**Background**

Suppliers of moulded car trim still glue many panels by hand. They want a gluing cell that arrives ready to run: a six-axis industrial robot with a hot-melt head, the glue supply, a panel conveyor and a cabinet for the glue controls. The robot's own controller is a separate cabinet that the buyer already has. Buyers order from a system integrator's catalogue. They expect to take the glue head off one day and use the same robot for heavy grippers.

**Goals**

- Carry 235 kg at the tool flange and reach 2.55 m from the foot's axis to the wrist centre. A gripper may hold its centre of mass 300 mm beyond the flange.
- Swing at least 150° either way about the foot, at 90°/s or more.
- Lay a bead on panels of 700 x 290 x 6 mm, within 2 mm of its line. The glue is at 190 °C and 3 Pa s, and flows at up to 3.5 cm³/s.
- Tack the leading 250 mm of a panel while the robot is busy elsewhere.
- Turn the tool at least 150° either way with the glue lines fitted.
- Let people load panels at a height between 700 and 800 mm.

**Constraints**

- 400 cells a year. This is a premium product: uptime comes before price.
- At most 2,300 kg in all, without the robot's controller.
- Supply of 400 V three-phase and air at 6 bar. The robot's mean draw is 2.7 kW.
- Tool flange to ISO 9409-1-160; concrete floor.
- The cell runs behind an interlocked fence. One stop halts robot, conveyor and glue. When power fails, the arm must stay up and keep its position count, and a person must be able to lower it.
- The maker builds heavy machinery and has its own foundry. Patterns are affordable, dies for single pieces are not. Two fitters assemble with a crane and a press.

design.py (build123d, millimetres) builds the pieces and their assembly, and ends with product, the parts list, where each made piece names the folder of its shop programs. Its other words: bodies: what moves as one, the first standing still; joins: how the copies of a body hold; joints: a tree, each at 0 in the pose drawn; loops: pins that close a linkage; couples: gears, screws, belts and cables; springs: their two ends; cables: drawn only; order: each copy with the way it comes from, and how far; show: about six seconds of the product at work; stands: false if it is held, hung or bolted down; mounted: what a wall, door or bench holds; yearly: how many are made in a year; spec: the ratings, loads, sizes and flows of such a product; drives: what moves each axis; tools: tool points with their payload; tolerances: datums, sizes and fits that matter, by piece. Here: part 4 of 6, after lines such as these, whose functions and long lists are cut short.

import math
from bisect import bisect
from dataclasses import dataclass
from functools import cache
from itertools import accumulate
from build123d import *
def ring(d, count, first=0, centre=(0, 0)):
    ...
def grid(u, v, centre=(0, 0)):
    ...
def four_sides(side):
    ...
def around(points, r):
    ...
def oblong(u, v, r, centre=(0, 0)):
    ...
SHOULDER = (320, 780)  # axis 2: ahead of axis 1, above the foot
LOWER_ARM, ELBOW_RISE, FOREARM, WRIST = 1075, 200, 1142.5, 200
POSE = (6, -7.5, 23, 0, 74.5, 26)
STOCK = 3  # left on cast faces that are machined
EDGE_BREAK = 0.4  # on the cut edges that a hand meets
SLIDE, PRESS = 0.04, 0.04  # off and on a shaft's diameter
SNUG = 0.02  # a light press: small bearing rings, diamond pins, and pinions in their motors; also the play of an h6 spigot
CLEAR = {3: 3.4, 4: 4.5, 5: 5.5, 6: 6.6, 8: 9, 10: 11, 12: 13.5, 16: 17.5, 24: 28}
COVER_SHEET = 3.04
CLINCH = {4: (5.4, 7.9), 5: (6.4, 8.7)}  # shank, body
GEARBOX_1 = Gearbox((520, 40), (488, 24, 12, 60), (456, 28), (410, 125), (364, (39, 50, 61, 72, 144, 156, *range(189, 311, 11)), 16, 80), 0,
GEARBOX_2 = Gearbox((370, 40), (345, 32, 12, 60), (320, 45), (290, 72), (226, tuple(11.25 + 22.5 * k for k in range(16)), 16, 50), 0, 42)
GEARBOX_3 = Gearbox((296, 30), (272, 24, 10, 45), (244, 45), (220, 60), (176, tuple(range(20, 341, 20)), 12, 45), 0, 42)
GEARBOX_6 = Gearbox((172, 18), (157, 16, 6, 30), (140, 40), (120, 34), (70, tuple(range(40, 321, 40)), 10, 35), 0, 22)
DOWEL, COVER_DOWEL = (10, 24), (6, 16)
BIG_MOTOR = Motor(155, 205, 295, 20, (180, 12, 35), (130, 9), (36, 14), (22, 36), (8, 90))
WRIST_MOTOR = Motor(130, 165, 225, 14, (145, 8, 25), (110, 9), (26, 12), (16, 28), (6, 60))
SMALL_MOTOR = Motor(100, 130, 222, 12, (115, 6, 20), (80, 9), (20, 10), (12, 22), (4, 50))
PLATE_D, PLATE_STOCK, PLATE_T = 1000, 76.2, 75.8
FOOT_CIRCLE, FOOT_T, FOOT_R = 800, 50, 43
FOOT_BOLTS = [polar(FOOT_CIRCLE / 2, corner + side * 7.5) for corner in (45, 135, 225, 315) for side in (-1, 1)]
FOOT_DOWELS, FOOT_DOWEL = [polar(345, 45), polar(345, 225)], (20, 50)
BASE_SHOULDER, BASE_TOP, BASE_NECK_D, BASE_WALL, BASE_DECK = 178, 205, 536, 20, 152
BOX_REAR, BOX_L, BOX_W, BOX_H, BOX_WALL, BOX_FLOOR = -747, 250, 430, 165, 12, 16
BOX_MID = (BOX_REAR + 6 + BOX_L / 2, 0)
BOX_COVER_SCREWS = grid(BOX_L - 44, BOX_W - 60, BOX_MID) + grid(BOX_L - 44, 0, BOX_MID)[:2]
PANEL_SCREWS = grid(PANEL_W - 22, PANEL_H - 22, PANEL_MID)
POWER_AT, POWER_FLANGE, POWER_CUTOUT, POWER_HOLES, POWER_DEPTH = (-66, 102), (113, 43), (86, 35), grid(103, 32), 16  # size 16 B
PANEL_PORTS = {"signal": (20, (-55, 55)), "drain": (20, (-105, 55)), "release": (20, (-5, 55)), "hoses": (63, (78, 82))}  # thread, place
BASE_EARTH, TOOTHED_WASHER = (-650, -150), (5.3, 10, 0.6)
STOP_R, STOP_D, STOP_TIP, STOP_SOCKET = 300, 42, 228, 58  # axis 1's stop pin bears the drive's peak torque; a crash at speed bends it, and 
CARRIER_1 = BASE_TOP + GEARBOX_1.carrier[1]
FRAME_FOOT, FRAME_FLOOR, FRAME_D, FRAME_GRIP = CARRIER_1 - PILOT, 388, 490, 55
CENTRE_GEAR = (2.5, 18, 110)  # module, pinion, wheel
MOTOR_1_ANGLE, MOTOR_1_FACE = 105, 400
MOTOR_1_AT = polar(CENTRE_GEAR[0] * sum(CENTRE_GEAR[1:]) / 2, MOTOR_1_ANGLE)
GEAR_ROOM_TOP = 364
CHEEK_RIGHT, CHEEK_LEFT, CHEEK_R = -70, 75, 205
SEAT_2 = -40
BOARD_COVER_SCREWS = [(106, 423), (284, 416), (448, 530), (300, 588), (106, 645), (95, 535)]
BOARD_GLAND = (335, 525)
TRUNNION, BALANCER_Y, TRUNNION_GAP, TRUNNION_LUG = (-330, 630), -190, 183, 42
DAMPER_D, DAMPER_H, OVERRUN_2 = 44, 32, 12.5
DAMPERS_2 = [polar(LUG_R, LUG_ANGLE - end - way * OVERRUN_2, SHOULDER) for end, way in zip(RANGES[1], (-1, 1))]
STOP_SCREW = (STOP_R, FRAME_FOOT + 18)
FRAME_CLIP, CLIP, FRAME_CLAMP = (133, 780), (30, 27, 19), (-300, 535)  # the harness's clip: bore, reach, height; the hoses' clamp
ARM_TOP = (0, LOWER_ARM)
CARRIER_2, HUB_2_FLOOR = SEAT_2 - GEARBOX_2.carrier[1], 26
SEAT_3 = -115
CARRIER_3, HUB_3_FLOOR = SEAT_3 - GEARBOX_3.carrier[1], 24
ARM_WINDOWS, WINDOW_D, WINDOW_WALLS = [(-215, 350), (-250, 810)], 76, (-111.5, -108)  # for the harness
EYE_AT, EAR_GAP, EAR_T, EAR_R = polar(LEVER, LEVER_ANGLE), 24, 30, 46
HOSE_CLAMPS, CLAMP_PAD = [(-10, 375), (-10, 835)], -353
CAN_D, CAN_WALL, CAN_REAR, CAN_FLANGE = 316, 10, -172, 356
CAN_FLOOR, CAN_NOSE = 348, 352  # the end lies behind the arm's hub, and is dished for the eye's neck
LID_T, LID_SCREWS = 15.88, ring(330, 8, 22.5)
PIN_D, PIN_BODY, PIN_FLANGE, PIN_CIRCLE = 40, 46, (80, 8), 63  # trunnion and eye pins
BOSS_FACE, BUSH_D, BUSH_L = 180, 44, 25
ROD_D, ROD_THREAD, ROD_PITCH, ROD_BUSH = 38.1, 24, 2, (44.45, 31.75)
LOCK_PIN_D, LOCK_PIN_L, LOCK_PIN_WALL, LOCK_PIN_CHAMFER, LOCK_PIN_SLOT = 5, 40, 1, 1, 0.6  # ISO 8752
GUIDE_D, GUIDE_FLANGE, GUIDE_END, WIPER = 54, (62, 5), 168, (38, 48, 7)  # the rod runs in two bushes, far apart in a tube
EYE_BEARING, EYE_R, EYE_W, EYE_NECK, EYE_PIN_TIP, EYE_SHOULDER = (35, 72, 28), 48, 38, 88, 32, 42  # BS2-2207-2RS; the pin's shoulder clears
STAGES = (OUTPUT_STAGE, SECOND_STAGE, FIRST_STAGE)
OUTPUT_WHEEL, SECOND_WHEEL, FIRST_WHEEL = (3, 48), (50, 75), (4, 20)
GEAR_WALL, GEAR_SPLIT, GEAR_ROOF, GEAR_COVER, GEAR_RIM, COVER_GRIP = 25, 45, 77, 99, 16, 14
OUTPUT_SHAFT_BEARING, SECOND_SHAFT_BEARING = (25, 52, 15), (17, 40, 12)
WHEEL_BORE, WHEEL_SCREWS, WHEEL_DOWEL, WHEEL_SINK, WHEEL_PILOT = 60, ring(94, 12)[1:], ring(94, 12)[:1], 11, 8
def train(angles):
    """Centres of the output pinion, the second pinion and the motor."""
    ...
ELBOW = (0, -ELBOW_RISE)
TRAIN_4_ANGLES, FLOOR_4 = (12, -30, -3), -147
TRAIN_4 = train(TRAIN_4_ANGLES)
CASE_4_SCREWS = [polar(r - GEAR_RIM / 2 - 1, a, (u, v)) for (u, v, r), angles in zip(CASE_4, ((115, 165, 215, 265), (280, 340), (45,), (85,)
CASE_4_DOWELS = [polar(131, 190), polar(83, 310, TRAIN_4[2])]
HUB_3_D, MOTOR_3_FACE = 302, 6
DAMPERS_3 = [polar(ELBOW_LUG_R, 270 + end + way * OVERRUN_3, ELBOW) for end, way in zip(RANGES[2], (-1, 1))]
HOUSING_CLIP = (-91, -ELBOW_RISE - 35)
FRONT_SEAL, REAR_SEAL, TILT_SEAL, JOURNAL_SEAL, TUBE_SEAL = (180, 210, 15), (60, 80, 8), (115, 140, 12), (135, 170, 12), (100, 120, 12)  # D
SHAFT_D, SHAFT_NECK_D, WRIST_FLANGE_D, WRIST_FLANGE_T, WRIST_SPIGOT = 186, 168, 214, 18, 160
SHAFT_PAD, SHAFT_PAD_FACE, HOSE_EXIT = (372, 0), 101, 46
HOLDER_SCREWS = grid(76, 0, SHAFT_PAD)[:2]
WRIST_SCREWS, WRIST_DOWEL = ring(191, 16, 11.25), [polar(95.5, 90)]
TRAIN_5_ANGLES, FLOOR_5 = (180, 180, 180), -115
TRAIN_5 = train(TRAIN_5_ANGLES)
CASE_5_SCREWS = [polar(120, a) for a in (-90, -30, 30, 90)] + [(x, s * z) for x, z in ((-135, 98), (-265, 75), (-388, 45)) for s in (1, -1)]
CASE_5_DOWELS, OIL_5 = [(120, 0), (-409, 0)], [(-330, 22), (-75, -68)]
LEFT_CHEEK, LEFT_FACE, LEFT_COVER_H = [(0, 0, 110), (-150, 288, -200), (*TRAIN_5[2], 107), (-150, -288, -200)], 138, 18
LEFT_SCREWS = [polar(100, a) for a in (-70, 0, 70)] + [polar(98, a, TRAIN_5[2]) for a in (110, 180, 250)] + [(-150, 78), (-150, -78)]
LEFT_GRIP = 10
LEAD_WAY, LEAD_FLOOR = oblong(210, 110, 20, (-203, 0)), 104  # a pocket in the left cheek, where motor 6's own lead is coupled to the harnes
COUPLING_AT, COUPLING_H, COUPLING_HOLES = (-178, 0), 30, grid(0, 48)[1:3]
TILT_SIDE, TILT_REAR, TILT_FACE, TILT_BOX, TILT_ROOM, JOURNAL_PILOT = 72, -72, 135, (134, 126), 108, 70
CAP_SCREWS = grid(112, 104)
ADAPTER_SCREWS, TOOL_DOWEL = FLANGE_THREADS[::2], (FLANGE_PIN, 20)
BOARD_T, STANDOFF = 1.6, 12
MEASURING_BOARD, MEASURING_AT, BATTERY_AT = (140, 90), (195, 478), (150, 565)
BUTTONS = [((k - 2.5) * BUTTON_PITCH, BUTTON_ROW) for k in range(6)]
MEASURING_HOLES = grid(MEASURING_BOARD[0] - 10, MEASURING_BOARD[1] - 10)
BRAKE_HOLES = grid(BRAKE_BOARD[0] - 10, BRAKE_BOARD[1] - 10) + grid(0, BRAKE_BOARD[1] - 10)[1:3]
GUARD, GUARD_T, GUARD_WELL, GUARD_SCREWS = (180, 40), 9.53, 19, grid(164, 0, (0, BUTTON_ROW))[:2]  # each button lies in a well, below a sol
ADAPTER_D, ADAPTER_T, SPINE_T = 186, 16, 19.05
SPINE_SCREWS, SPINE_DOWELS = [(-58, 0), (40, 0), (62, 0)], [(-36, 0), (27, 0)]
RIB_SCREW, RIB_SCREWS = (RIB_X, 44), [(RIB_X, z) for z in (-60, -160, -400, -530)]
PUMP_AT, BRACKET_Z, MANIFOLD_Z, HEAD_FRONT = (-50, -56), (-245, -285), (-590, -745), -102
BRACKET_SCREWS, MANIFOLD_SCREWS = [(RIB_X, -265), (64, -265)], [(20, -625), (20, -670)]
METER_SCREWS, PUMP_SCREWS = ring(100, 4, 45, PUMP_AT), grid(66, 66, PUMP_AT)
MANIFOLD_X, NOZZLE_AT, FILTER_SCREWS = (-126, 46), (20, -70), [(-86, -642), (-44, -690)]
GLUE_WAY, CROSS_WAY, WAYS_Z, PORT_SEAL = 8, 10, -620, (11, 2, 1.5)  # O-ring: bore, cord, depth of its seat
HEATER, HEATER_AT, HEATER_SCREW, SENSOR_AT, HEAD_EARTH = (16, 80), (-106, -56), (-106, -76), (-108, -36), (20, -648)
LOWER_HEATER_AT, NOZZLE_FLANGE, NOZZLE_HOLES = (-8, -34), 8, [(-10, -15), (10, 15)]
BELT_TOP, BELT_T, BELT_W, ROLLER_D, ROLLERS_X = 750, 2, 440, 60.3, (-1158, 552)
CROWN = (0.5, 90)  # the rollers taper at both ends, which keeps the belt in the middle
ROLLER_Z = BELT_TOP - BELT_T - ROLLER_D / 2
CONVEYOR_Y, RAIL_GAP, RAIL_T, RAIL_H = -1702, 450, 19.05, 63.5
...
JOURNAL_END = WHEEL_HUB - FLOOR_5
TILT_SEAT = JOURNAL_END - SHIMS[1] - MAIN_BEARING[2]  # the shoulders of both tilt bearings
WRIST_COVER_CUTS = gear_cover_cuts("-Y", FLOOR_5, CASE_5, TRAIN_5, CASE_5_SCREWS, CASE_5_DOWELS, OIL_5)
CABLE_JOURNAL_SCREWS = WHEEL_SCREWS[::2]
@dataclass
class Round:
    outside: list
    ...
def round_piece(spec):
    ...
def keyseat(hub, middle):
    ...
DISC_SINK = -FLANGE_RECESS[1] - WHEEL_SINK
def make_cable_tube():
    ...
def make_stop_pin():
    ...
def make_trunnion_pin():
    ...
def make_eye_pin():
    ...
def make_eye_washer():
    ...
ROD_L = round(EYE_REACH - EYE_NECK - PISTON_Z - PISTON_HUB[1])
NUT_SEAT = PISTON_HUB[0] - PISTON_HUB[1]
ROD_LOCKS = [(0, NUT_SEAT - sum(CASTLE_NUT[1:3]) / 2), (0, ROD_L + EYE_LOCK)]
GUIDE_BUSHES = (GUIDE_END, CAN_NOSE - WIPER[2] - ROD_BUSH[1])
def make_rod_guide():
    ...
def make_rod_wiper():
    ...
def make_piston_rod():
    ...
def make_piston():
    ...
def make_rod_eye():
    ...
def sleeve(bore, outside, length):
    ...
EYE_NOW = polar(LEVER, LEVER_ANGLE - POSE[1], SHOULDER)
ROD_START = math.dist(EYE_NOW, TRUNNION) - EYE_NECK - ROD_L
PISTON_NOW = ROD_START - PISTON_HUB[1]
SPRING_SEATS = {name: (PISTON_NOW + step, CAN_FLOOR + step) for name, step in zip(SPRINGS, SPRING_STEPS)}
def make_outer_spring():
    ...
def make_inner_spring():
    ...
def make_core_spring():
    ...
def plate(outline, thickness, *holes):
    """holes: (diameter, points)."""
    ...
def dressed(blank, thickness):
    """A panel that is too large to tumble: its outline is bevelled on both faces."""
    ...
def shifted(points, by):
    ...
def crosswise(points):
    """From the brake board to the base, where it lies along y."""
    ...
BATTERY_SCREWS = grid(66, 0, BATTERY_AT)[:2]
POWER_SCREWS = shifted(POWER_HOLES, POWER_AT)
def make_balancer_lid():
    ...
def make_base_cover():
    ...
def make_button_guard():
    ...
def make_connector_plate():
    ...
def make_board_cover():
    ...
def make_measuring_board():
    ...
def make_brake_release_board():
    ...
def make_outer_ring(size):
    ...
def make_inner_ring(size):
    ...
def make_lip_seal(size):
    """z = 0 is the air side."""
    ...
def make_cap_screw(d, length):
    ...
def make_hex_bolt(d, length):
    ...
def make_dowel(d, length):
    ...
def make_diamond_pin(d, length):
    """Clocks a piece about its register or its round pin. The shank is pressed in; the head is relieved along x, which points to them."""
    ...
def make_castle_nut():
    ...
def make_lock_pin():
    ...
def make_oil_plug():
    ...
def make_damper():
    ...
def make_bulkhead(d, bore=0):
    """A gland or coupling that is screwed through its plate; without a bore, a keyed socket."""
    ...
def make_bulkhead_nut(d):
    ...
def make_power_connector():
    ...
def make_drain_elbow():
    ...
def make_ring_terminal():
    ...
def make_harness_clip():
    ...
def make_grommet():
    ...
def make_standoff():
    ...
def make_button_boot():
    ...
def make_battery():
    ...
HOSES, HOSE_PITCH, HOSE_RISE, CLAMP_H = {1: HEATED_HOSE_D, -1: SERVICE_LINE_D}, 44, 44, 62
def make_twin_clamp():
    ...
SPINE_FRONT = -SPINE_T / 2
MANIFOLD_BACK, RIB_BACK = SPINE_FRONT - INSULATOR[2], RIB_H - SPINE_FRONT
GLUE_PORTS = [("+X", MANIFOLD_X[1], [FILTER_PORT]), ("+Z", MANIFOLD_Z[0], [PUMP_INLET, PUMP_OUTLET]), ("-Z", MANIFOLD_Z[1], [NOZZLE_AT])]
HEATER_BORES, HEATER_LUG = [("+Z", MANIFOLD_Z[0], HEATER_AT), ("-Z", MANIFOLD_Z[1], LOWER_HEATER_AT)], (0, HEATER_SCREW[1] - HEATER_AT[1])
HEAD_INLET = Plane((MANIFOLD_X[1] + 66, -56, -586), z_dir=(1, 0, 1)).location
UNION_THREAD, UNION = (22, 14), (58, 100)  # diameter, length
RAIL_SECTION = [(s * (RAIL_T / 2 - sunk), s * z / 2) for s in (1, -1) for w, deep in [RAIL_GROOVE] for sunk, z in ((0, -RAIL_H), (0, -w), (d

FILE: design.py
RAIL_CUTS = [Tapped("Side threads", "-Y", -RAIL_T / 2, BED_SCREWS + GUN_SCREWS + SENSOR_SCREWS + GEAR_MOTOR_SCREWS, 8, RAIL_T + 3),
             Drilled("Long leg's holes", "-Y", -RAIL_T / 2, CROSS_SCREWS[0], CLEAR[8], RAIL_T + 1),
             *(Countersunk("Cross member's holes", side, sign(side) * RAIL_T / 2, CROSS_SCREWS[1], CLEAR[8], RAIL_T / 2 + 1, head=COUNTERSUNK_HEAD) for side in ("-Y", "+Y")),
             Countersunk("Leg screw hole", "+Z", RAIL_H / 2, [(LEGS_X[1], 0)], CLEAR[8], RAIL_H + 1, head=COUNTERSUNK_HEAD),
             *(Tapped("Block threads", side, x, BLOCK_SCREWS, 6, 22) for side, x in zip(("-X", "+X"), RAIL_ENDS)), Tapped("Jack thread", "+X", RAIL_ENDS[1], [(0, 0)], 8, 19)]
ROLLER_BLOCK = [*oblong(RAIL_H - 4, RAIL_H, 9)[1:3], (BLOCK_L - 2, 2 - RAIL_H / 2, 2), (BLOCK_L - 2, RAIL_H / 2 - 2, 2)]
BLOCK_CUTS = [Seat("Bearing seat", "+Y", RAIL_T / 2, [(0, 0)], ROLLER_BEARING[1] - SNUG, ROLLER_BEARING[2]), Drilled("Shaft way", "-Y", -RAIL_T / 2, [(0, 0)], 25, 10),
              Spotfaced("Screw seats", "-X", BLOCK_L - 46, BLOCK_SCREWS, 11, 74), Drilled("Screw holes", "+X", BLOCK_L, BLOCK_SCREWS, CLEAR[6], 47)]
ROLLER_FACE = RAIL_GAP / 2 - 2
ROLLER_STEPS = [(22, 0.2 - RAIL_GAP / 2, -ROLLER_FACE), (ROLLER_D, -ROLLER_FACE, ROLLER_FACE), (22, ROLLER_FACE, RAIL_GAP / 2 - 0.2)]
ROLLER_HUB, ROLLER_KEY_AT = (ROLLER_BEARING[0], 5, 5, 3, 25), RAIL_GAP / 2 + 50


def roller(reach, cuts=()):
    d, width = ROLLER_BEARING[0] + SNUG / 2, ROLLER_BEARING[2]
    return Round([(d, -RAIL_GAP / 2 - width, ROLLER_STEPS[0][1]), *ROLLER_STEPS, (d, ROLLER_STEPS[-1][2], RAIL_GAP / 2 + reach)], cuts=cuts, tapers=[(2, end, *CROWN) for end in (0, 1)])


IDLER_ROLLER, DRIVE_ROLLER = roller(ROLLER_BEARING[2]), roller(70, [keyseat(ROLLER_HUB, ROLLER_KEY_AT)])
LEG_SLOT = [(LEG / 2, -4), (LEG / 2 - 4, -4), (LEG / 2 - 4, -9), (12, -9), (8, -5), (8, 5), (12, 9), (LEG / 2 - 4, 9), (LEG / 2 - 4, 4), (LEG / 2, 4), (LEG / 2, LEG / 2 - 2), (LEG / 2 - 2, LEG / 2)]
LEG_SECTION = four_sides(LEG_SLOT)
LONG_LEG, SHORT_LEG = ROLLER_Z + 30, ROLLER_Z - RAIL_H / 2
PIN_HOLE = Drilled("Floor pin hole", "-Z", 0, [(0, 0)], *FLOOR_PIN)
LONG_LEG_CUTS = [Drilled("Screw holes", "-Y", -LEG / 2, [(0, ROLLER_Z + z) for z in LEG_SCREWS], CLEAR[8], LEG + 1), PIN_HOLE]
SHORT_LEG_CUTS = [Tapped("End thread", "+Z", SHORT_LEG, [(0, 0)], 8, 24), PIN_HOLE]
BELT_RELIEF = [Flat("Belt relief", "+Y", RAIL_T / 2, oblong(LEG + 44, 24, 10, (0, SHORT_LEG)), (LEG - RAIL_T) / 2 + 0.5)]  # the return run passes over it
BED_TOP = ROLLER_D / 2 - 0.2
BED = [(-RAIL_GAP / 2, -27), (-RAIL_GAP / 2, BED_TOP), (RAIL_GAP / 2, BED_TOP), (RAIL_GAP / 2, -27)]
BED_HOLES, CROSS_END = BED_SCREWS + CROSS_SCREWS[0] + CROSS_SCREWS[1], RAIL_GAP / 2 - BED_T
CROSS_CUTS = [Tapped("End threads", side, sign(side) * CROSS_END, [(0, z) for z in LEG_SCREWS], 8, 28) for side in ("-Y", "+Y")]
BED_ENDS = (ROLLERS_X[0] + 45, ROLLERS_X[1] - 45)


def make_cross_member():
    with BuildPart() as bar:
        Box(CROSS_MEMBER[0], 2 * CROSS_END, CROSS_MEMBER[1])
        machine(CROSS_CUTS)
    return bar.part


def make_rail():
    with BuildPart() as rail:
        add(prism("X", around(RAIL_SECTION, 2 * EDGE_BREAK), *RAIL_ENDS))
        chamfer(rims(rail, "X", *RAIL_ENDS), EDGE_BREAK)
        machine(RAIL_CUTS)
    return rail.part


def make_roller_block():
    with BuildPart() as housing:
        add(slab("Y", ROLLER_BLOCK, -RAIL_T / 2, RAIL_T / 2))
        machine(BLOCK_CUTS)
    return housing.part


def make_drive_roller():
    return round_piece(DRIVE_ROLLER)


def make_idler_roller():
    return round_piece(IDLER_ROLLER)


def leg(length, cuts):
    with BuildPart() as post:
        add(prism("Z", LEG_SECTION, 0, length))
        machine(cuts)
    return post.part


def make_long_leg():
    return leg(LONG_LEG, LONG_LEG_CUTS)


def make_short_leg():
    return leg(SHORT_LEG, SHORT_LEG_CUTS + BELT_RELIEF)


def folded(axis, line, t, start, end):
    """Sheet bent along a line of corners, with the metal on the line's right and an inside radius of one thickness."""
    points = [Vector(p) for p in line]
    runs = [(b - a).normalized() for a, b in zip(points, points[1:])]
    near, far = [], []
    for p, a, b in zip(points, runs[:1] + runs, runs + runs[-1:]):
        q, turn = p + Vector((a + b).Y, -(a + b).X) * (t / (1 + a.dot(b))), a.cross(b).Z
        near.append((p.X, p.Y, *[t if turn > 0 else 2 * t] * (abs(turn) > 1e-6)))
        far.append((q.X, q.Y, *[2 * t if turn > 0 else t] * (abs(turn) > 1e-6)))
    return prism(axis, near + far[::-1], start, end)


def make_slider_bed():
    with BuildPart() as bed:
        add(folded("X", BED, BED_T, *BED_ENDS))
        cut(*(rod("Y", CLEAR[8], -RAIL_GAP, RAIL_GAP, at) for at in BED_HOLES))
    return bed.part


def make_belt():
    loop = [(x, 0, ROLLER_D / 2) for x in ROLLERS_X]
    with BuildPart() as band:
        add(slab("Y", grown(loop, BELT_T), -BELT_W / 2, BELT_W / 2))
        cut(slab("Y", loop, -RAIL_GAP, RAIL_GAP))
    return band.part


def make_gear_motor():
    """It rides on the roller's shaft, along z; its torque arm lies on the rail at z = 0."""
    with BuildPart() as drive:
        add([slab("Z", oblong(TORQUE_ARM + 54, 56, 6, (TORQUE_ARM / 2 - 15, 0)), 0, 10), slab("Z", oblong(92, 92, 8), 10, 88, edge=4)])
        add([rod("X", 70, 40, 62, (0, 56)), rod("X", 88, 58, 196, (0, 56), edge=8, root=3), slab("Y", oblong(76, 70, 6, (116, 56)), 30, 58, edge=3)])
        cut(rod("Z", 30.1, 0, 70), *(rod("Z", CLEAR[8], 0, 10, (TORQUE_ARM, z)) for _, z in GEAR_MOTOR_SCREWS))
    return drive.part


def make_gear_motor_shaft():
    with BuildPart() as shaft:
        add(sleeve(ROLLER_HUB[0] + SNUG + SLIDE, 30, 69.4))
        cut(block((0, 10.8), (-2.5, 2.5), (0, 70)))
    return shaft.part


def make_fixed_gun():
    """Sold with its bracket, which lies on the far rail at y = 0."""
    x = GUN_X
    with BuildPart() as gun:
        add([block((x - 30, x + 75), (0, 10), (-25, 25)), block((x + 45, x + 75), (10, 250), (-12, 12)), block((x + 45, x + 75), (220, 250), (12, 110))])
        add([slab("Y", oblong(44, 52, 5, (x + 60, 46)), 180, 225), GUN_PORT * rod("Z", 40, -36, 0), rod("Y", 20, -60, 225, (x + 60, 100)), block((x + 38, x + 82), (20, 64), (84, 150))])
        add([rod("X", 14, x - 20, x + 40, (42, 135)), Pos(x + 60, -48, 100) * Rot(X=-GUN_AIM) * rod("Z", 12, 0, -40)])
        cut(GUN_PORT * rod("Z", 16, -16, 0), *(rod("Y", CLEAR[8], 0, 10, at) for at in GUN_SCREWS))
    return gun.part


def make_hose_cuff():
    return turned(stepped([(16, -12, 0), (40, 0, 60)], [(8, -12, 60)], 1))

def make_photo_eye():
    """Sold with its bracket, which lies on the far rail at y = 0; the beam passes just over the belt."""
    beam = BELT_TOP - ROLLER_Z + WORKPIECE_T / 2
    with BuildPart() as eye:
        add([block((SENSOR_SCREWS[0][0] - 12, EYE_X), (0, LUG_T), (-12, 12)), slab("Y", oblong(14, 56, 2, (EYE_X, 16)), 0, 20)])
        cut(rod("Y", 5, 0, 1, (EYE_X, beam)), *(rod("Y", CLEAR[8], 0, LUG_T, at) for at in SENSOR_SCREWS))
    return eye.part


def make_workpiece():
    with BuildPart() as panel:
        add(prism("Z", around(WORKPIECE, 10), 0, WORKPIECE_T))
        cut(*(prism("Z", around(slot, 3), 0, WORKPIECE_T) for slot in WORKPIECE_SLOTS))
    return panel.part


# ================================================================ Pedestal, melter and cabinet
PEDESTAL_WALL = [(-PEDESTAL[0] / 2, PANEL_SHEET - PEDESTAL[1] / 2), (-PEDESTAL[0] / 2, PEDESTAL[1] / 2), (PEDESTAL[0] / 2, PEDESTAL[1] / 2)]
CABINET_SIDE = [(0, CABINET_FOOT), (CABINET_L, CABINET_FOOT), (CABINET_L, CABINET_TOP), (TOWER_L, CABINET_TOP), (TOWER_L, TOWER_TOP), (DESK[0], TOWER_TOP), (0, TOWER_TOP - DESK[1])]
CABINET_DECK = [CABINET_SIDE[k] for k in (3, 2, 1)]
CABINET_TOWER = [*(CABINET_SIDE[k] for k in (0, 6, 5, 4)), (TOWER_L, CABINET_TOP - 20)]
CABINET_INSIDE = (PANEL_SHEET, CABINET_D - PANEL_SHEET)
FOOT_TUBE, TUBE_WALL = 50.8, 3
CABINET_FEET = grid(CABINET_D - FOOT_TUBE - 6, CABINET_L - FOOT_TUBE - 6, (CABINET_D / 2, CABINET_L / 2))


def make_pedestal_wall():
    with BuildPart() as wall:
        add(folded("Z", PEDESTAL_WALL, PANEL_SHEET, PEDESTAL_FLOOR, PEDESTAL[2] - COVER_SHEET))
        ends = rims(wall, "Y", PEDESTAL_WALL[0][1]) + rims(wall, "X", PEDESTAL_WALL[-1][0])
        chamfer(rims(wall, "Z", PEDESTAL_FLOOR, PEDESTAL[2] - COVER_SHEET) + ends, EDGE_BREAK)
    return wall.part


def make_pedestal_floor():
    outline = oblong(PEDESTAL[0] + PEDESTAL_FLANGE, PEDESTAL[1], 3, (PEDESTAL_FLANGE / 2, 0))
    return dressed(plate(outline, PEDESTAL_FLOOR, (ANCHOR_HOLE, grid(0, PEDESTAL[1] - 160, (PEDESTAL[0] / 2 + 35, 0))[1:3])), PEDESTAL_FLOOR)


def make_pedestal_top():
    return dressed(plate(oblong(*PEDESTAL[:2], 3), COVER_SHEET, (CLINCH[5][0], MELTER_SCREWS)), COVER_SHEET)


def make_cabinet_floor():
    outline = oblong(CABINET_D, CABINET_L, 2, (CABINET_D / 2, CABINET_L / 2))
    return dressed(plate(outline, COVER_SHEET, (CLINCH[5][0], [*CONTROL_SCREWS, CABINET_EARTH]), (ANCHOR_HOLE, CABINET_FEET)), COVER_SHEET)


def make_cabinet_back():
    with BuildPart() as side:
        add(dressed(prism("Z", around(CABINET_SIDE, 3), 0, PANEL_SHEET), PANEL_SHEET))
    return side.part


def make_cabinet_sill():
    with BuildPart() as sill:
        Box(SILL[0], CABINET_L, SILL[1])
    return sill.part


def make_cabinet_front():
    with BuildPart() as side:
        add(make_cabinet_back())
        cut(*(rod("Z", CLINCH[5][0], 0, PANEL_SHEET, at) for at in DOOR_SCREWS))
        cut(slab("Z", oblong(DOOR[0] - 44, DOOR[1] - 48, 8, DOOR_MID), 0, 3), slab("Z", oblong(VENT, VENT, 3, VENT_AT), 0, 3))
    return side.part


def make_cabinet_door():
    with BuildPart() as door:
        add(dressed(plate(oblong(*DOOR, 4, DOOR_MID), PANEL_SHEET, (CLEAR[5], DOOR_SCREWS)), PANEL_SHEET))
        cut(*(slab("Z", oblong(*LATCH, 3, at), 0, 3) for at in LATCHES))
    return door.part


def make_cabinet_deck():
    with BuildPart() as deck:
        add(folded("X", CABINET_DECK, PANEL_SHEET, *CABINET_INSIDE))
        cut(*(rod("Y", d + 0.5, CABINET_L - 5, CABINET_L + 5, at) for d, at in CABINET_PORTS.values()))
        cut(*(rod("Z", CLEAR[8], CABINET_TOP - 5, CABINET_TOP + 5, at) for at in shifted(POST_HOLES, POST_AT)))
    return deck.part


def make_cabinet_tower():
    with BuildPart() as tower:
        add(folded("X", CABINET_TOWER, PANEL_SHEET, *CABINET_INSIDE))
        cut(*(rod("Y", OPERATOR_D + 0.5, -5, 5, at) for at in OPERATORS.values()))
    return tower.part


def square_tube(size, length):
    with BuildPart() as tube:
        with BuildSketch():
            RectangleRounded(size, size, 2 * TUBE_WALL)
            RectangleRounded(size - 2 * TUBE_WALL, size - 2 * TUBE_WALL, TUBE_WALL, mode=Mode.SUBTRACT)
        extrude(amount=length)
    return tube.part


def make_cabinet_foot():
    return square_tube(FOOT_TUBE, CABINET_FOOT - COVER_SHEET)


def post_section():
    """The outline, and the hollow, which leaves a solid corner for each screw."""
    half, (wide, deep) = POST[0] / 2, POST_GROOVE
    inner = half - deep - POST_WALL
    return four_sides([(half, -wide / 2), (half - deep, -wide / 2), (half - deep, wide / 2), (half, wide / 2), (half, half)]), four_sides([(inner, -wide), (inner, wide)])


POST_CUTS = [Tapped("Foot threads", "-Z", 0, POST_HOLES, 8, 21)]


def make_post():
    outline, hollow = post_section()
    with BuildPart() as post:
        add(prism("Z", outline, 0, POST[1]))
        cut(prism("Z", hollow, 0, POST[1]))
        machine(POST_CUTS)
    return post.part


def make_cross_bar():
    return square_tube(*CROSS_BAR)


def make_hoop():
    with BuildPart() as hoop:
        add(plate([(0, 0, HOOP_D / 2)], HOOP_T, (HOOP_D - 44, [(0, 0)])))
        chamfer(hoop.edges().filter_by(GeomType.CIRCLE), EDGE_BREAK)
    return hoop.part


def make_slider():
    """It lies round the cross bar, which runs along y."""
    (size, length), bore = SLIDER, CROSS_BAR[0] + 0.4
    with BuildPart() as slider:
        add([slab("Y", oblong(size, size, 6), -length / 2, length / 2), rod("Z", 20, 0, size / 2 + 5)])
        cut(slab("Y", oblong(bore, bore, 2, (0, 0.2)), -length, length), rod("Z", 8, 0, size))
    return slider.part


def make_star_knob():
    with BuildPart() as knob:
        add(turned(stepped([(8, 0, 20), (18, 20, 32), (40, 32, 45)], edge=1)))
        cut(*(rod("Z", 12, 30, 46, at) for at in ring(46, 7)))
    return knob.part


def make_stop_button():
    return turned([(0, -14), (OPERATOR_D, -14), (OPERATOR_D, 0), (30, 0), (30, 18), (40, 18), (40, 32, 6), (0, 32)])


def make_switch_handle():
    with BuildPart() as handle:
        add([rod("Z", OPERATOR_D, -14, 0), slab("Z", oblong(64, 64, 6), 0, 6), rod("Z", 48, 6, 16), slab("Z", oblong(12, 56, 4), 16, 34, edge=3)])
    return handle.part


def make_contact_block(size, depth):
    """It screws on to its button or handle from behind the sheet."""
    with BuildPart() as contacts:
        add(slab("Z", oblong(size, size, 4), 0, -depth))
        cut(rod("Z", OPERATOR_D, 0, -15))
    return contacts.part


@cache
def make_latch():
    with BuildPart() as latch:
        add([slab("Z", grown(oblong(*LATCH, 3), 3), 0, 3, edge=1), slab("Z", grown(oblong(*LATCH, 3), -0.1), -16, 0)])
        add([prism("Y", [(s * (LATCH[0] / 2 - 1), -PANEL_SHEET), (s * (LATCH[0] / 2 + 0.5), -PANEL_SHEET), (s * (LATCH[0] / 2 - 1), -10)], -8, 8) for s in (-1, 1)])
        cut(slab("Z", grown(oblong(*LATCH, 4), -1.6), -14, 3))
    return latch.part


def make_vent():
    with BuildPart() as vent:
        add([slab("Z", oblong(VENT + 22, VENT + 22, 5), 0, 6, edge=2), slab("Z", oblong(VENT - 0.2, VENT - 0.2, 3), -14, 0)])
        add([prism("Y", [(s * (VENT / 2 - 1), -PANEL_SHEET), (s * (VENT / 2 + 0.5), -PANEL_SHEET), (s * (VENT / 2 - 1), -10)], -8, 8) for s in (-1, 1)])
        cut(slab("Z", oblong(VENT - 3.2, VENT - 3.2, 2), -14, 2), *(block((-40, 40), (v - 3, v + 3), (0, 6)) for v in range(-35, 36, 10)))
    return vent.part


@cache
def make_clinch_nut(d):
    neck, body = CLINCH[d]
    return turned([(d, -0.9), (neck, -0.9), (neck, 0), (body, 0), (body, 2), (d, 2)])


def make_glue_controller():
    with BuildPart() as unit:
        add([slab("Z", oblong(CONTROL[0], CONTROL[1] + 54, 6, CONTROL_AT), 0, LUG_T), slab("Z", oblong(*CONTROL[:2], 6, CONTROL_AT), LUG_T, CONTROL[2], edge=3)])
        cut(*(rod("Z", CLEAR[5], 0, LUG_T, at) for at in CONTROL_SCREWS))
    return unit.part


# The melter is one bought unit; z = 0 is the pedestal's top
MELTER_STEP = oblong(70, 124, 10, (-103, 110))  # the housing rises into the hood's corner
MELTER_OUTLET = spots("+X", 165, [(165, 45)])[0]  # the robot's hose port


def make_melter_chassis():
    with BuildPart() as chassis:
        add([slab("Z", oblong(306, 570, 8, (12, -5)), 0, 85), slab("Z", oblong(230, 66, 5, (-20, 205)), 85, 285)])
        add(rod("X", 40, -270, -130, (225, 125), edge=4))  # the fixed gun's hose port
        add([slab("Z", oblong(50, 30, 4, (x - 12, y)), 0, LUG_T) - rod("Z", CLEAR[5], 0, LUG_T, (x, y)) for x, y in MELTER_SCREWS])
        cut(slab("Y", oblong(124, 56, 3, (28, 44)), -290, -287), *(slab("X", oblong(60, 26, 8, (y, 38)), -145, -131) for y in (-170, 170)))  # the panel's seat, and two grips
        cut(MELTER_OUTLET * rod("Z", UNION_THREAD[0], -UNION_THREAD[1] - 4, 0))
    return chassis.part


def make_melter_switch():
    with BuildPart() as switch:
        add([slab("Y", oblong(124, 56, 3, (28, 44)), -292, -287), rod("Y", 30, -292, -304, (28, 44), edge=3)])
    return switch.part


def make_melter_housing():
    with BuildPart() as housing:
        add(slab("Z", oblong(300, 456, 10, (12, -56)), 85, 325, edge=6))
        cut(slab("Z", oblong(294, 450, 7, (12, -56)), 85, 320))
        add(slab("Z", MELTER_STEP, 320, 362, edge=4))
        cut(*(block((-140, -134), (y + 13 * k, y + 13 * k + 8), (z, z + 34)) for y in range(-235, 100, 104) for k in range(6) for z in (104, 262)))
    return housing.part


def make_melter_tank():
    with BuildPart() as tank:
        add([slab("Z", oblong(230, 270, 20, (12, -120)), 85, 318), rod("Z", 90, 85, 318, (12, 90)), block((-30, 54), (0, 90), (85, 130))])
        cut(slab("Z", oblong(210, 250, 14, (12, -120)), 318, 125, 1, 8))
    return tank.part


def make_melter_hood():
    with BuildPart() as hood:
        add(slab("Z", oblong(244, 220, 8, (-14, 62)), 325, 660, edge=5))  # over the pump
        add(prism("X", [(-46, 325), (-46, 505, 8), (-335, 482, 10), (-312, 420, 30), (-322, 372, 10), (-286, 325)], -60, 112))  # tank lid
        add(slab("Z", oblong(272, 360, 30, (0, -128)), 325, 362, edge=10))
        add(slab("X", oblong(190, 10, 4, (62, 640)), -134, -146, edge=2))  # lip to lift it by
        cut(slab("Z", oblong(236, 212, 5, (-14, 62)), 325, 655), slab("Z", grown(MELTER_STEP, 1), 325, 363), slab("X", oblong(24, 120, 10, (-60, 500)), -70, 120))
    return hood.part


# ================================================================ Where the links stand
BASE = Location((0, 0, PLATE_T), (0, 0, -90))
FRAME = BASE * Rot(Z=POSE[0])
ARM = FRAME * Pos(SHOULDER[0], 0, SHOULDER[1]) * Rot(Y=POSE[1])
HOUSING = ARM * Pos(Z=LOWER_ARM) * Rot(Y=POSE[2]) * Pos(Z=ELBOW_RISE)
SHAFT = HOUSING * Rot(X=POSE[3])
FORK = SHAFT * Pos(X=FOREARM)
TILT = FORK * Rot(Y=POSE[4])
DISC = TILT * Rot(X=POSE[5])
HEAD = DISC * spots("-X", WRIST)[0]
CAN = FRAME * Pos(TRUNNION[0], BALANCER_Y, TRUNNION[1]) * Rot(Y=math.degrees(math.atan2(EYE_NOW[0] - TRUNNION[0], EYE_NOW[1] - TRUNNION[1])))
EYE = CAN * Pos(Z=ROD_START + ROD_L + EYE_NECK)
FLOOR = Location()
CONVEYOR = Pos(0, CONVEYOR_Y, ROLLER_Z)
MELTER = Pos(*PEDESTAL_AT, PEDESTAL[2])
CABINET = Pos(*CABINET_AT)
RAIL_OUT = RAIL_GAP / 2 + RAIL_T
FAR_RAIL = CONVEYOR * Pos(Y=RAIL_OUT)


def on(link, side, level, points=((0, 0),)):
    return [link * place for place in spots(side, level, points)]


def at(link, side, level, point=(0, 0)):
    return on(link, side, level, [point])[0]


def copies(piece, places):
    return [place * piece for place in places]


def pin_pair(link, side, level, points):
    """Places of a round pin, and of a diamond pin that is turned toward it."""
    first, second = on(link, side, level, points)
    toward = (second.inverse() * first).position
    return first, second * Rot(Z=math.degrees(math.atan2(toward.Y, toward.X)))


def meshing(wheel_angle, toward, pinion, wheel):
    """The angle of a pinion that lies toward this direction from its wheel."""
    return toward + 180 + ((toward - wheel_angle) * wheel - 180) / pinion


def shafts(link, side, floor, angles, turn):
    """Places of a gear train's output pinion, second pinion and motor pinion, on the floor, each turned into mesh."""
    places = []
    for (_, pinion, wheel), toward, centre in zip(STAGES, angles, train(angles)):
        turn = meshing(turn, toward, pinion, wheel)
        places.append(at(link, side, floor, centre) * Rot(Z=turn if side == "-Y" else -turn))
    return places


FLIP = Rot(X=180)
OUTPUT_SHAFTS, SECOND_SHAFTS, MOTOR_SHAFTS = zip(shafts(HOUSING, "-X", FLOOR_4, TRAIN_4_ANGLES, POSE[3]), shafts(FORK, "-Y", FLOOR_5, TRAIN_5_ANGLES, -POSE[4]))
OUTPUT_WHEELS = [at(SHAFT, "-X", FLOOR_4), at(TILT, "-Y", FLOOR_5)]
MOTOR_SIZES = [BIG_MOTOR] * 3 + [WRIST_MOTOR] * 2 + [SMALL_MOTOR]
MOTORS = [at(FRAME, "+Z", MOTOR_1_FACE, MOTOR_1_AT), at(FRAME, "+Y", CHEEK_LEFT, SHOULDER), at(HOUSING, "+Y", MOTOR_3_FACE, ELBOW),
          at(HOUSING, "+X", MOTOR_4_FACE, TRAIN_4[2]), at(FORK, "+Y", MOTOR_5_FACE, TRAIN_5[2]), at(TILT, "-X", TILT_FACE - GEARBOX_6.spigot[1])]
PINIONS = [MOTORS[0] * Rot(Z=meshing(0, MOTOR_1_ANGLE, *CENTRE_GEAR[1:])) * FLIP, MOTORS[1] * FLIP, MOTORS[2] * FLIP, *(p * Pos(Z=-GEAR_WALL) for p in MOTOR_SHAFTS), MOTORS[5] * FLIP]
ROTORS = [p * FLIP for p in PINIONS]
PLUGS = [place * Pos(Z=size.length) for place, size in zip(MOTORS, MOTOR_SIZES)]
COUPLING = at(FORK, "+Y", LEAD_FLOOR, COUPLING_AT)
BOXES = {1: GEARBOX_1, 2: GEARBOX_2, 3: GEARBOX_3, 6: GEARBOX_6}
CASES = {1: at(BASE, "+Z", BASE_TOP), 2: at(FRAME, "-Y", SEAT_2, SHOULDER), 3: at(HOUSING, "-Y", SEAT_3, ELBOW), 6: at(TILT, "+X", TILT_FACE)}
CARRIERS = {1: at(FRAME, "+Z", BASE_TOP), 2: at(ARM, "-Y", SEAT_2), 3: at(ARM, "-Y", SEAT_3, ARM_TOP), 6: at(DISC, "+X", TILT_FACE)}
TRUNNION_PINS = [at(FRAME, side, face, TRUNNION) for side, face in TRUNNION_FACES.items()]
EYE_PIN_AT = at(ARM, "-Y", EAR_FACE, EYE_AT)
MAIN_BEARINGS = [at(HOUSING, "-X", REAR_SEAT), at(FORK, "-Y", -TILT_SEAT), at(FORK, "+Y", TILT_SEAT)]
OUTPUT_BEARINGS = [p * Pos(Z=z) for p in OUTPUT_SHAFTS for z in (-OUTPUT_SHAFT_BEARING[2], GEAR_ROOF)]
SECOND_BEARINGS = [p * Pos(Z=z) for p in SECOND_SHAFTS for z in (-SECOND_SHAFT_BEARING[2], GEAR_ROOF)]
DAMPERS = on(FRAME, "-Y", CHEEK_RIGHT + STOCK, DAMPERS_2) + on(HOUSING, "-Y", DAMPER_3_FACE, DAMPERS_3)
OIL_PLUGS = [place for link, cuts in ((FRAME, FRAME_CUTS), (HOUSING, ARM_HOUSING_CUTS + ELBOW_COVER_CUTS), (FORK, WRIST_COVER_CUTS))
             for c in cuts if c.name == "Oil ports" for place in on(link, c.side, c.level, c.points)]
POWER = at(BASE, "-X", BOX_REAR - COVER_SHEET, POWER_AT)
# Glands and bulkheads: thread, place, the plate's thickness
PORTS = {**{f"base {name}": (d, at(BASE, "-X", BOX_REAR - COVER_SHEET, point), COVER_SHEET) for name, (d, point) in PANEL_PORTS.items()},
         "board": (40, at(FRAME, "+Y", CHEEK_LEFT + COVER_SHEET, BOARD_GLAND), COVER_SHEET),
         **{name: (d, at(CABINET, "+Y", CABINET_L, point), PANEL_SHEET) for name, (d, point) in CABINET_PORTS.items()}}
EARTH_SEATS = [at(BASE, "+Z", BOX_FLOOR, BASE_EARTH) * Rot(Z=150), at(CABINET, "+Z", CABINET_FOOT, CABINET_EARTH) * Rot(Z=90), at(HEAD, "+Y", -SPINE_FRONT, HEAD_EARTH)]
EARTHS = [seat * Pos(Z=TOOTHED_WASHER[2]) for seat in EARTH_SEATS]
LOCATORS = pin_pair(BASE, "+Z", -FOOT_DOWEL[1] / 2, FOOT_DOWELS)
COVER_PINS = [pin_pair(HOUSING, "-X", SPLIT_4 + COVER_DOWEL[1] / 2, CASE_4_DOWELS), pin_pair(FORK, "-Y", SPLIT_5 + COVER_DOWEL[1] / 2, CASE_5_DOWELS)]
CLIPS = [at(FRAME, "+Y", CHEEK_SKIN, FRAME_CLIP), at(HOUSING, "+Y", 0, HOUSING_CLIP)]
CLAMPS = [*on(ARM, "-Y", CLAMP_PAD, HOSE_CLAMPS), at(FRAME, "+Y", LUG_SKIN, FRAME_CLAMP) * Rot(Z=90)]
CLINCH_NUTS = [*on(CABINET, "+X", PANEL_SHEET, DOOR_SCREWS), *on(CABINET, "-Z", CABINET_FOOT - COVER_SHEET, [*CONTROL_SCREWS, CABINET_EARTH]), *on(MELTER, "-Z", -COVER_SHEET, MELTER_SCREWS)]
STOP, SWITCH = on(CABINET, "-Y", 0, OPERATORS.values())
STOP_BLOCK, SWITCH_BLOCK = (36, 50), (56, 70)  # across, deep
SLIDERS = on(CABINET, "+Z", CABINET_TOP + HOOP_T + CROSS_BAR[0] / 2, [(CROSS_BAR_AT[0], y) for y in SLIDERS_Y])
PORT_SEALS = [place for side, level, ports in GLUE_PORTS for place in on(HEAD, side, level - sign(side) * PORT_SEAL[2] / 2, ports)]
UNIONS = [HEAD * HEAD_INLET, MELTER * MELTER_OUTLET]
HEATERS = [at(HEAD, *bore) * Rot(Z=turn) for bore, turn in zip(HEATER_BORES, (0, 180))]
SPINE_PINS = pin_pair(HEAD, "+Z", -ADAPTER_T - COVER_DOWEL[1] / 2, SPINE_DOWELS)
LEG_WASHERS = [p for side in ("-Y", "+Y") for p in on(CONVEYOR, side, sign(side) * (RAIL_OUT + LEG), [(LEGS_X[0], z) for z in LEG_SCREWS])]
STANDOFFS = on(BASE, "-Z", BOX_H, crosswise(BRAKE_HOLES)) + on(FRAME, "-Y", CHEEK_LEFT, shifted(MEASURING_HOLES, MEASURING_AT))
ROLLERS = [at(CONVEYOR, "-Y", 0, (x, 0)) for x in ROLLERS_X]
ROLLER_BLOCKS = [CONVEYOR * Pos(x, s * (RAIL_GAP + RAIL_T) / 2) * Rot(Y=180 * k) * Rot(X=90 + 90 * s) for s in (-1, 1) for k, x in enumerate(ROLLERS_X)]
ROLLER_BEARINGS = [at(place, "-Y", RAIL_T / 2) for place in ROLLER_BLOCKS]


def motor_screws(*axes):
    return *MOTOR_SIZES[axes[0] - 1].screws[1:], [p for n in axes for p in on(MOTORS[n - 1], "+Z", MOTOR_SIZES[n - 1].flange, MOTOR_SIZES[n - 1].holes())]


def keepers(*axes):
    return *MOTOR_SIZES[axes[0] - 1].keeper, [PINIONS[n - 1] * Pos(Z=MOTOR_SIZES[n - 1].keeper_seat) for n in axes]


def fittings(bore, *names):
    return [PORTS[name][1] * make_bulkhead(PORTS[name][0], bore) for name in names]


def lock_nuts(size):
    return [place * Pos(Z=-wall) * make_bulkhead_nut(d) for d, place, wall in PORTS.values() if d == size]


# Socket cap screws, grade 12.9: thread, length, places. On the robot and its head they are set with thread lock, which also seals them
SCREWS = {
    **{f"Gearbox {n} screw": (*box.case_screws[2:], on(CASES[n], "+Z", box.flange[1], box.case_holes)) for n, box in BOXES.items()},
    "Frame screw": (*GEARBOX_1.link_screws[2:], on(FRAME, "+Z", CARRIER_1 + FRAME_GRIP, GEARBOX_1.link_holes())),
    "Shoulder screw": (*GEARBOX_2.link_screws[2:], on(ARM, "-Y", CARRIER_2 - HUB_2_FLOOR, GEARBOX_2.link_holes())),
    "Elbow screw": (*GEARBOX_3.link_screws[2:], on(ARM, "-Y", CARRIER_3 - HUB_3_FLOOR, GEARBOX_3.link_holes(ARM_TOP))),
    "Flange screw": (*GEARBOX_6.link_screws[2:], on(DISC, "+X", WRIST + DISC_SINK, GEARBOX_6.link_holes())),
    "Main motor screw": motor_screws(1, 2, 3),
    "Wrist motor screw": motor_screws(4, 5),
    "Motor 6 screw": motor_screws(6),
    "Main pinion screw": keepers(1, 2, 3),
    "Wrist pinion screw": keepers(4, 5),
    "Pinion 6 screw": keepers(6),
    "Connector screw": (4, 10, on(POWER, "+Z", 4, POWER_HOLES)),
    "Earth screw": (5, 8, [p * Pos(Z=0.8) for p in EARTHS]),
    "Clip screw": (8, 12, [p * Pos(Z=2) for p in CLIPS]),
    "Sheet cover screw": (6, 12, on(BASE, "+Z", BOX_H + COVER_SHEET, BOX_COVER_SCREWS) + on(BASE, "-X", BOX_REAR - COVER_SHEET, PANEL_SCREWS)
                          + on(FRAME, "+Y", CHEEK_LEFT + COVER_SHEET, BOARD_COVER_SCREWS)),
    "Board screw": (3, 6, [p * Pos(Z=STANDOFF + BOARD_T) for p in STANDOFFS]),
    "Standoff screw": (3, 8, [p * Pos(Z=-COVER_SHEET) * FLIP for p in STANDOFFS] + on(FRAME, "+Y", CHEEK_LEFT + COVER_SHEET, BATTERY_SCREWS)),
    "Guard screw": (5, 10, on(BASE, "-Z", BOX_H, crosswise(GUARD_SCREWS))),
    "Stop pin screw": (8, 25, on(FRAME, "-Y", -STOP_BOSS, [STOP_SCREW])),
    "Damper screw": (12, 40, [p * Pos(Z=DAMPER_H - 13) for p in DAMPERS]),
    "Pin screw": (8, 20, [p for pin in (*TRUNNION_PINS, EYE_PIN_AT) for p in on(pin, "+Z", PIN_FLANGE[1], ring(PIN_CIRCLE, 3))]),
    "Lid screw": (10, 30, on(CAN, "-Z", CAN_REAR - LID_T, LID_SCREWS)),
    "Hose clamp screw": (10, 80, [p * Pos(Z=CLAMP_H) for p in CLAMPS]),
    "Swivel screw": (10, 25, on(SHAFT, "+Y", SHAFT_PAD_FACE + 12, HOLDER_SCREWS)),
    "Wheel 4 screw": (10, 45, on(OUTPUT_WHEELS[0], "+Z", OUTPUT_WHEEL[1] - WHEEL_SINK, WHEEL_SCREWS)),
    "Wheel 5 screw": (10, 100, on(OUTPUT_WHEELS[1], "+Z", OUTPUT_WHEEL[1] - WHEEL_SINK, WHEEL_SCREWS)),
    "Journal screw": (10, 70, on(TILT, "+Y", JOURNAL_END, CABLE_JOURNAL_SCREWS)),
    "Wrist screw": (10, 35, on(SHAFT, "-X", SHAFT_FLANGE - WRIST_FLANGE_T, WRIST_SCREWS)),
    "Elbow cover screw": (6, 25, on(HOUSING, "-X", SPLIT_4 - COVER_GRIP, CASE_4_SCREWS)),
    "Gear cover screw": (6, 25, on(FORK, "-Y", SPLIT_5 - COVER_GRIP, CASE_5_SCREWS)),
    "Cable cover screw": (6, 20, on(FORK, "+Y", LEFT_FACE + LEFT_GRIP, LEFT_SCREWS)),
    "Coupling screw": (4, 10, on(COUPLING, "+Z", 3, COUPLING_HOLES)),
    "Cap screw": (5, 16, on(TILT, "-X", TILT_REAR - 8, CAP_SCREWS)),
    "Adapter screw": (12, 30, on(HEAD, "-Z", -ADAPTER_T, ADAPTER_SCREWS)),
    "Spine screw": (8, 25, on(HEAD, "+Z", -9, SPINE_SCREWS + [RIB_SCREW])),
    "Rib screw": (8, 60, on(HEAD, "+Y", RIB_BACK, RIB_SCREWS)),
    "Long head screw": (8, 80, on(HEAD, "+Y", RIB_BACK, BRACKET_SCREWS[:1])),
    "Head screw": (8, 35, on(HEAD, "+Y", -SPINE_FRONT, BRACKET_SCREWS[1:])),
    "Manifold screw": (8, 40, on(HEAD, "+Y", -SPINE_FRONT, MANIFOLD_SCREWS)),
    "Nozzle screw": (5, 20, on(HEAD, "-Z", MANIFOLD_Z[1] - NOZZLE_FLANGE, shifted(NOZZLE_HOLES, NOZZLE_AT))),
    "Pump screw": (6, 25, on(HEAD, "+Z", MANIFOLD_Z[0] + 14, PUMP_SCREWS)),
    "Metering motor screw": (6, 20, on(HEAD, "+Z", BRACKET_Z[0] + 10, METER_SCREWS)),
    "Filter screw": (8, 30, on(HEAD, "+X", MANIFOLD_X[1] + 19, FILTER_SCREWS)),
    "Heater screw": (5, 10, [p * Pos(*HEATER_LUG, 2) for p in HEATERS]),
    "Bed screw": (8, 20, on(CONVEYOR, "+Y", BED_T - RAIL_GAP / 2, BED_SCREWS) + on(CONVEYOR, "-Y", RAIL_GAP / 2 - BED_T, BED_SCREWS)),

    **{name: (6, length, [p for place in ROLLER_BLOCKS[k::2] for p in on(place, "-X", BLOCK_L - 46, BLOCK_SCREWS)]) for k, name, length in ((0, "Block screw", 60), (1, "Idler block screw", 70))},
    "Long leg screw": (8, 90, [p * Pos(Z=LEG_WASHER[2]) for p in LEG_WASHERS]),
    "Gear motor screw": (8, 25, on(CONVEYOR, "-Y", -RAIL_OUT - 10, GEAR_MOTOR_SCREWS)),
    "Gun screw": (8, 25, on(CONVEYOR, "+Y", RAIL_OUT + 10, GUN_SCREWS)),
    "Photo-eye screw": (8, 16, on(CONVEYOR, "+Y", RAIL_OUT + LUG_T, SENSOR_SCREWS)),
    "Melter screw": (5, 10, on(MELTER, "+Z", LUG_T, MELTER_SCREWS)),
    "Controller screw": (5, 10, on(CABINET, "+Z", CABINET_FOOT + LUG_T, CONTROL_SCREWS)),
    "Door screw": (5, 8, on(CABINET, "-X", -PANEL_SHEET, DOOR_SCREWS)),
    "Post screw": (8, 20, on(CABINET, "-Z", CABINET_TOP - PANEL_SHEET, shifted(POST_HOLES, POST_AT))),
}


def screws(name):
    thread, length, places = SCREWS[name]
    return copies(make_cap_screw(thread, length), places)


LINK_DOWELS = [*(at(CARRIERS[n], "+Z", box.carrier[1] - DOWEL[1] / 2, box.dowel_hole()[0]) for n, box in BOXES.items() if n < 6),
               at(CARRIERS[6], "+Z", GEARBOX_6.carrier[1] + DOWEL[1] / 2, GEARBOX_6.dowel_hole()[0]) * Rot(X=180),
               at(SHAFT, "-X", SHAFT_END + DOWEL[1] / 2, WHEEL_DOWEL[0]), at(SHAFT, "+X", SHAFT_FLANGE - DOWEL[1] / 2, WRIST_DOWEL[0]) * Rot(Z=90)]

if __name__ == "__main__":
    assembly = Compound(children=[
        BASE * make_floor_plate(),  # Floor plate-1
        BASE * make_base(),  # Base-1
        LOCATORS[0] * make_dowel(*FOOT_DOWEL),  # Locator-1
        LOCATORS[1] * make_diamond_pin(*FOOT_DOWEL),  # Diamond locator-1
        *copies(sleeve(25, 44, 4), on(BASE, "+Z", FOOT_T, FOOT_BOLTS)),  # Foot washer
        *copies(make_hex_bolt(24, 100), on(BASE, "+Z", FOOT_T + 4, FOOT_BOLTS)),  # Foot bolt
        BASE * make_cable_tube(),  # Cable tube-1
        at(BASE, "+Z", BOX_H) * make_base_cover(),  # Base cover-1
        at(BASE, "+Z", BOX_H + COVER_SHEET, BOX_MID) * Rot(Z=90) * make_button_guard(),  # Button guard-1
        at(BASE, "+X", BOX_REAR - COVER_SHEET) * make_connector_plate(),  # Connector plate-1
        POWER * make_power_connector(),  # Power connector-1
        *copies(make_clinch_nut(4), on(BASE, "+X", BOX_REAR, POWER_SCREWS)),  # Small clinch nut
        *fittings(0, "base signal", "link"),  # Signal connector
        *fittings(0, "base release"),  # Release inlet
        *fittings(0, "mains"),  # Mains inlet
        *fittings(10, "base drain", "air"),  # Hose coupling
        *fittings(45, "base hoses"),  # Conduit gland
        *fittings(23, "board", "head"),  # Cable gland
        *fittings(11, "conveyor", "melter", "gun"),  # Small gland
        *lock_nuts(20),  # Small bulkhead nut
        *lock_nuts(40),  # Bulkhead nut
        *lock_nuts(63),  # Large bulkhead nut
        *copies(sleeve(*TOOTHED_WASHER), EARTH_SEATS),  # Toothed washer
        *copies(make_ring_terminal(), EARTHS),  # Earth terminal
        at(BASE, "-Z", BASE_DECK + 1, OIL_DRAIN_1[0]) * make_drain_elbow(),  # Drain elbow-1
        *copies(make_harness_clip(), CLIPS),  # Harness clip
        *copies(make_grommet(), [at(ARM, "-X", x, point) for x, point in zip(WINDOW_WALLS, ARM_WINDOWS)]),  # Grommet
        at(BASE, "+Z", BOX_H - STANDOFF - BOARD_T, BOX_MID) * Rot(Z=90) * make_brake_release_board(),  # Brake release board-1
        *copies(make_button_boot(), on(BASE, "+Z", BOX_H + COVER_SHEET, crosswise(BUTTONS))),  # Button boot
        *copies(make_standoff(), STANDOFFS),  # Standoff
        FRAME * make_frame(),  # Frame-1
        at(FRAME, "-Z", GEAR_ROOM_TOP + TUBE_SEAL[2]) * make_lip_seal(TUBE_SEAL),  # Tube seal-1
        FRAME * Pos(X=STOP_R) * make_stop_pin(),  # Stop pin-1
        FRAME * Pos(STOP_R, 0, STOP_TIP + 6) * sleeve(STOP_D, 60, FRAME_FOOT - STOP_TIP - 6),  # Stop buffer-1
        at(FRAME, "-Y", CHEEK_LEFT + COVER_SHEET) * make_board_cover(),  # Board cover-1
        at(FRAME, "-Y", CHEEK_LEFT - STANDOFF, MEASURING_AT) * make_measuring_board(),  # Measuring board-1
        at(FRAME, "-Y", CHEEK_LEFT, BATTERY_AT) * make_battery(),  # Backup battery-1
        *copies(make_damper(), DAMPERS),  # Damper
        *copies(make_oil_plug(), OIL_PLUGS),  # Oil plug
        ARM * make_lower_arm(),  # Lower arm-1
        *copies(make_twin_clamp(), CLAMPS),  # Hose clamp
        CAN * make_balancer_housing(),  # Balancer housing-1
        CAN * Pos(Z=CAN_REAR - LID_T) * make_balancer_lid(),  # Balancer lid-1
        CAN * make_rod_guide(),  # Rod guide-1
        *copies(sleeve(ROD_D + 0.1, ROD_BUSH[0] + PRESS, ROD_BUSH[1]), [CAN * Pos(Z=z) for z in GUIDE_BUSHES]),  # Rod bush
        CAN * Pos(Z=CAN_NOSE - WIPER[2]) * make_rod_wiper(),  # Rod wiper-1
        *copies(sleeve(PIN_D + SLIDE, BUSH_D + PRESS, BUSH_L), [at(CAN, "+Y", -BOSS_FACE), at(CAN, "-Y", BOSS_FACE)]),  # Trunnion bush
        CAN * Pos(Z=SPRING_SEATS["Outer spring"][0]) * make_outer_spring(),  # Outer spring-1
        CAN * Pos(Z=SPRING_SEATS["Inner spring"][0]) * make_inner_spring(),  # Inner spring-1
        CAN * Pos(Z=SPRING_SEATS["Core spring"][0]) * make_core_spring(),  # Core spring-1
        CAN * Pos(Z=PISTON_NOW) * make_piston(),  # Piston-1
        at(CAN, "-Z", ROD_START + NUT_SEAT) * make_castle_nut(),  # Piston nut-1
        CAN * Pos(Z=ROD_START) * make_piston_rod(),  # Piston rod-1
        *copies(make_lock_pin(), on(CAN * Pos(Z=ROD_START), "+X", LOCK_PIN_L / 2, ROD_LOCKS)),  # Lock pin
        EYE * make_rod_eye(),  # Rod eye-1
        at(EYE, "+Y", -EYE_BEARING[2] / 2) * make_outer_ring(EYE_BEARING),  # Eye bearing outer ring-1
        at(EYE, "+Y", -EYE_BEARING[2] / 2) * make_inner_ring(EYE_BEARING),  # Eye bearing inner ring-1
        *copies(make_trunnion_pin(), TRUNNION_PINS),  # Trunnion pin
        EYE_PIN_AT * make_eye_pin(),  # Eye pin-1
        at(EYE, "+Y", EYE_BEARING[2] / 2) * make_eye_washer(),  # Eye washer-1
        HOUSING * make_arm_housing(),  # Arm housing-1
        HOUSING * make_elbow_gear_cover(),  # Elbow gear cover-1
        SHAFT * make_forearm_shaft(),  # Forearm shaft-1
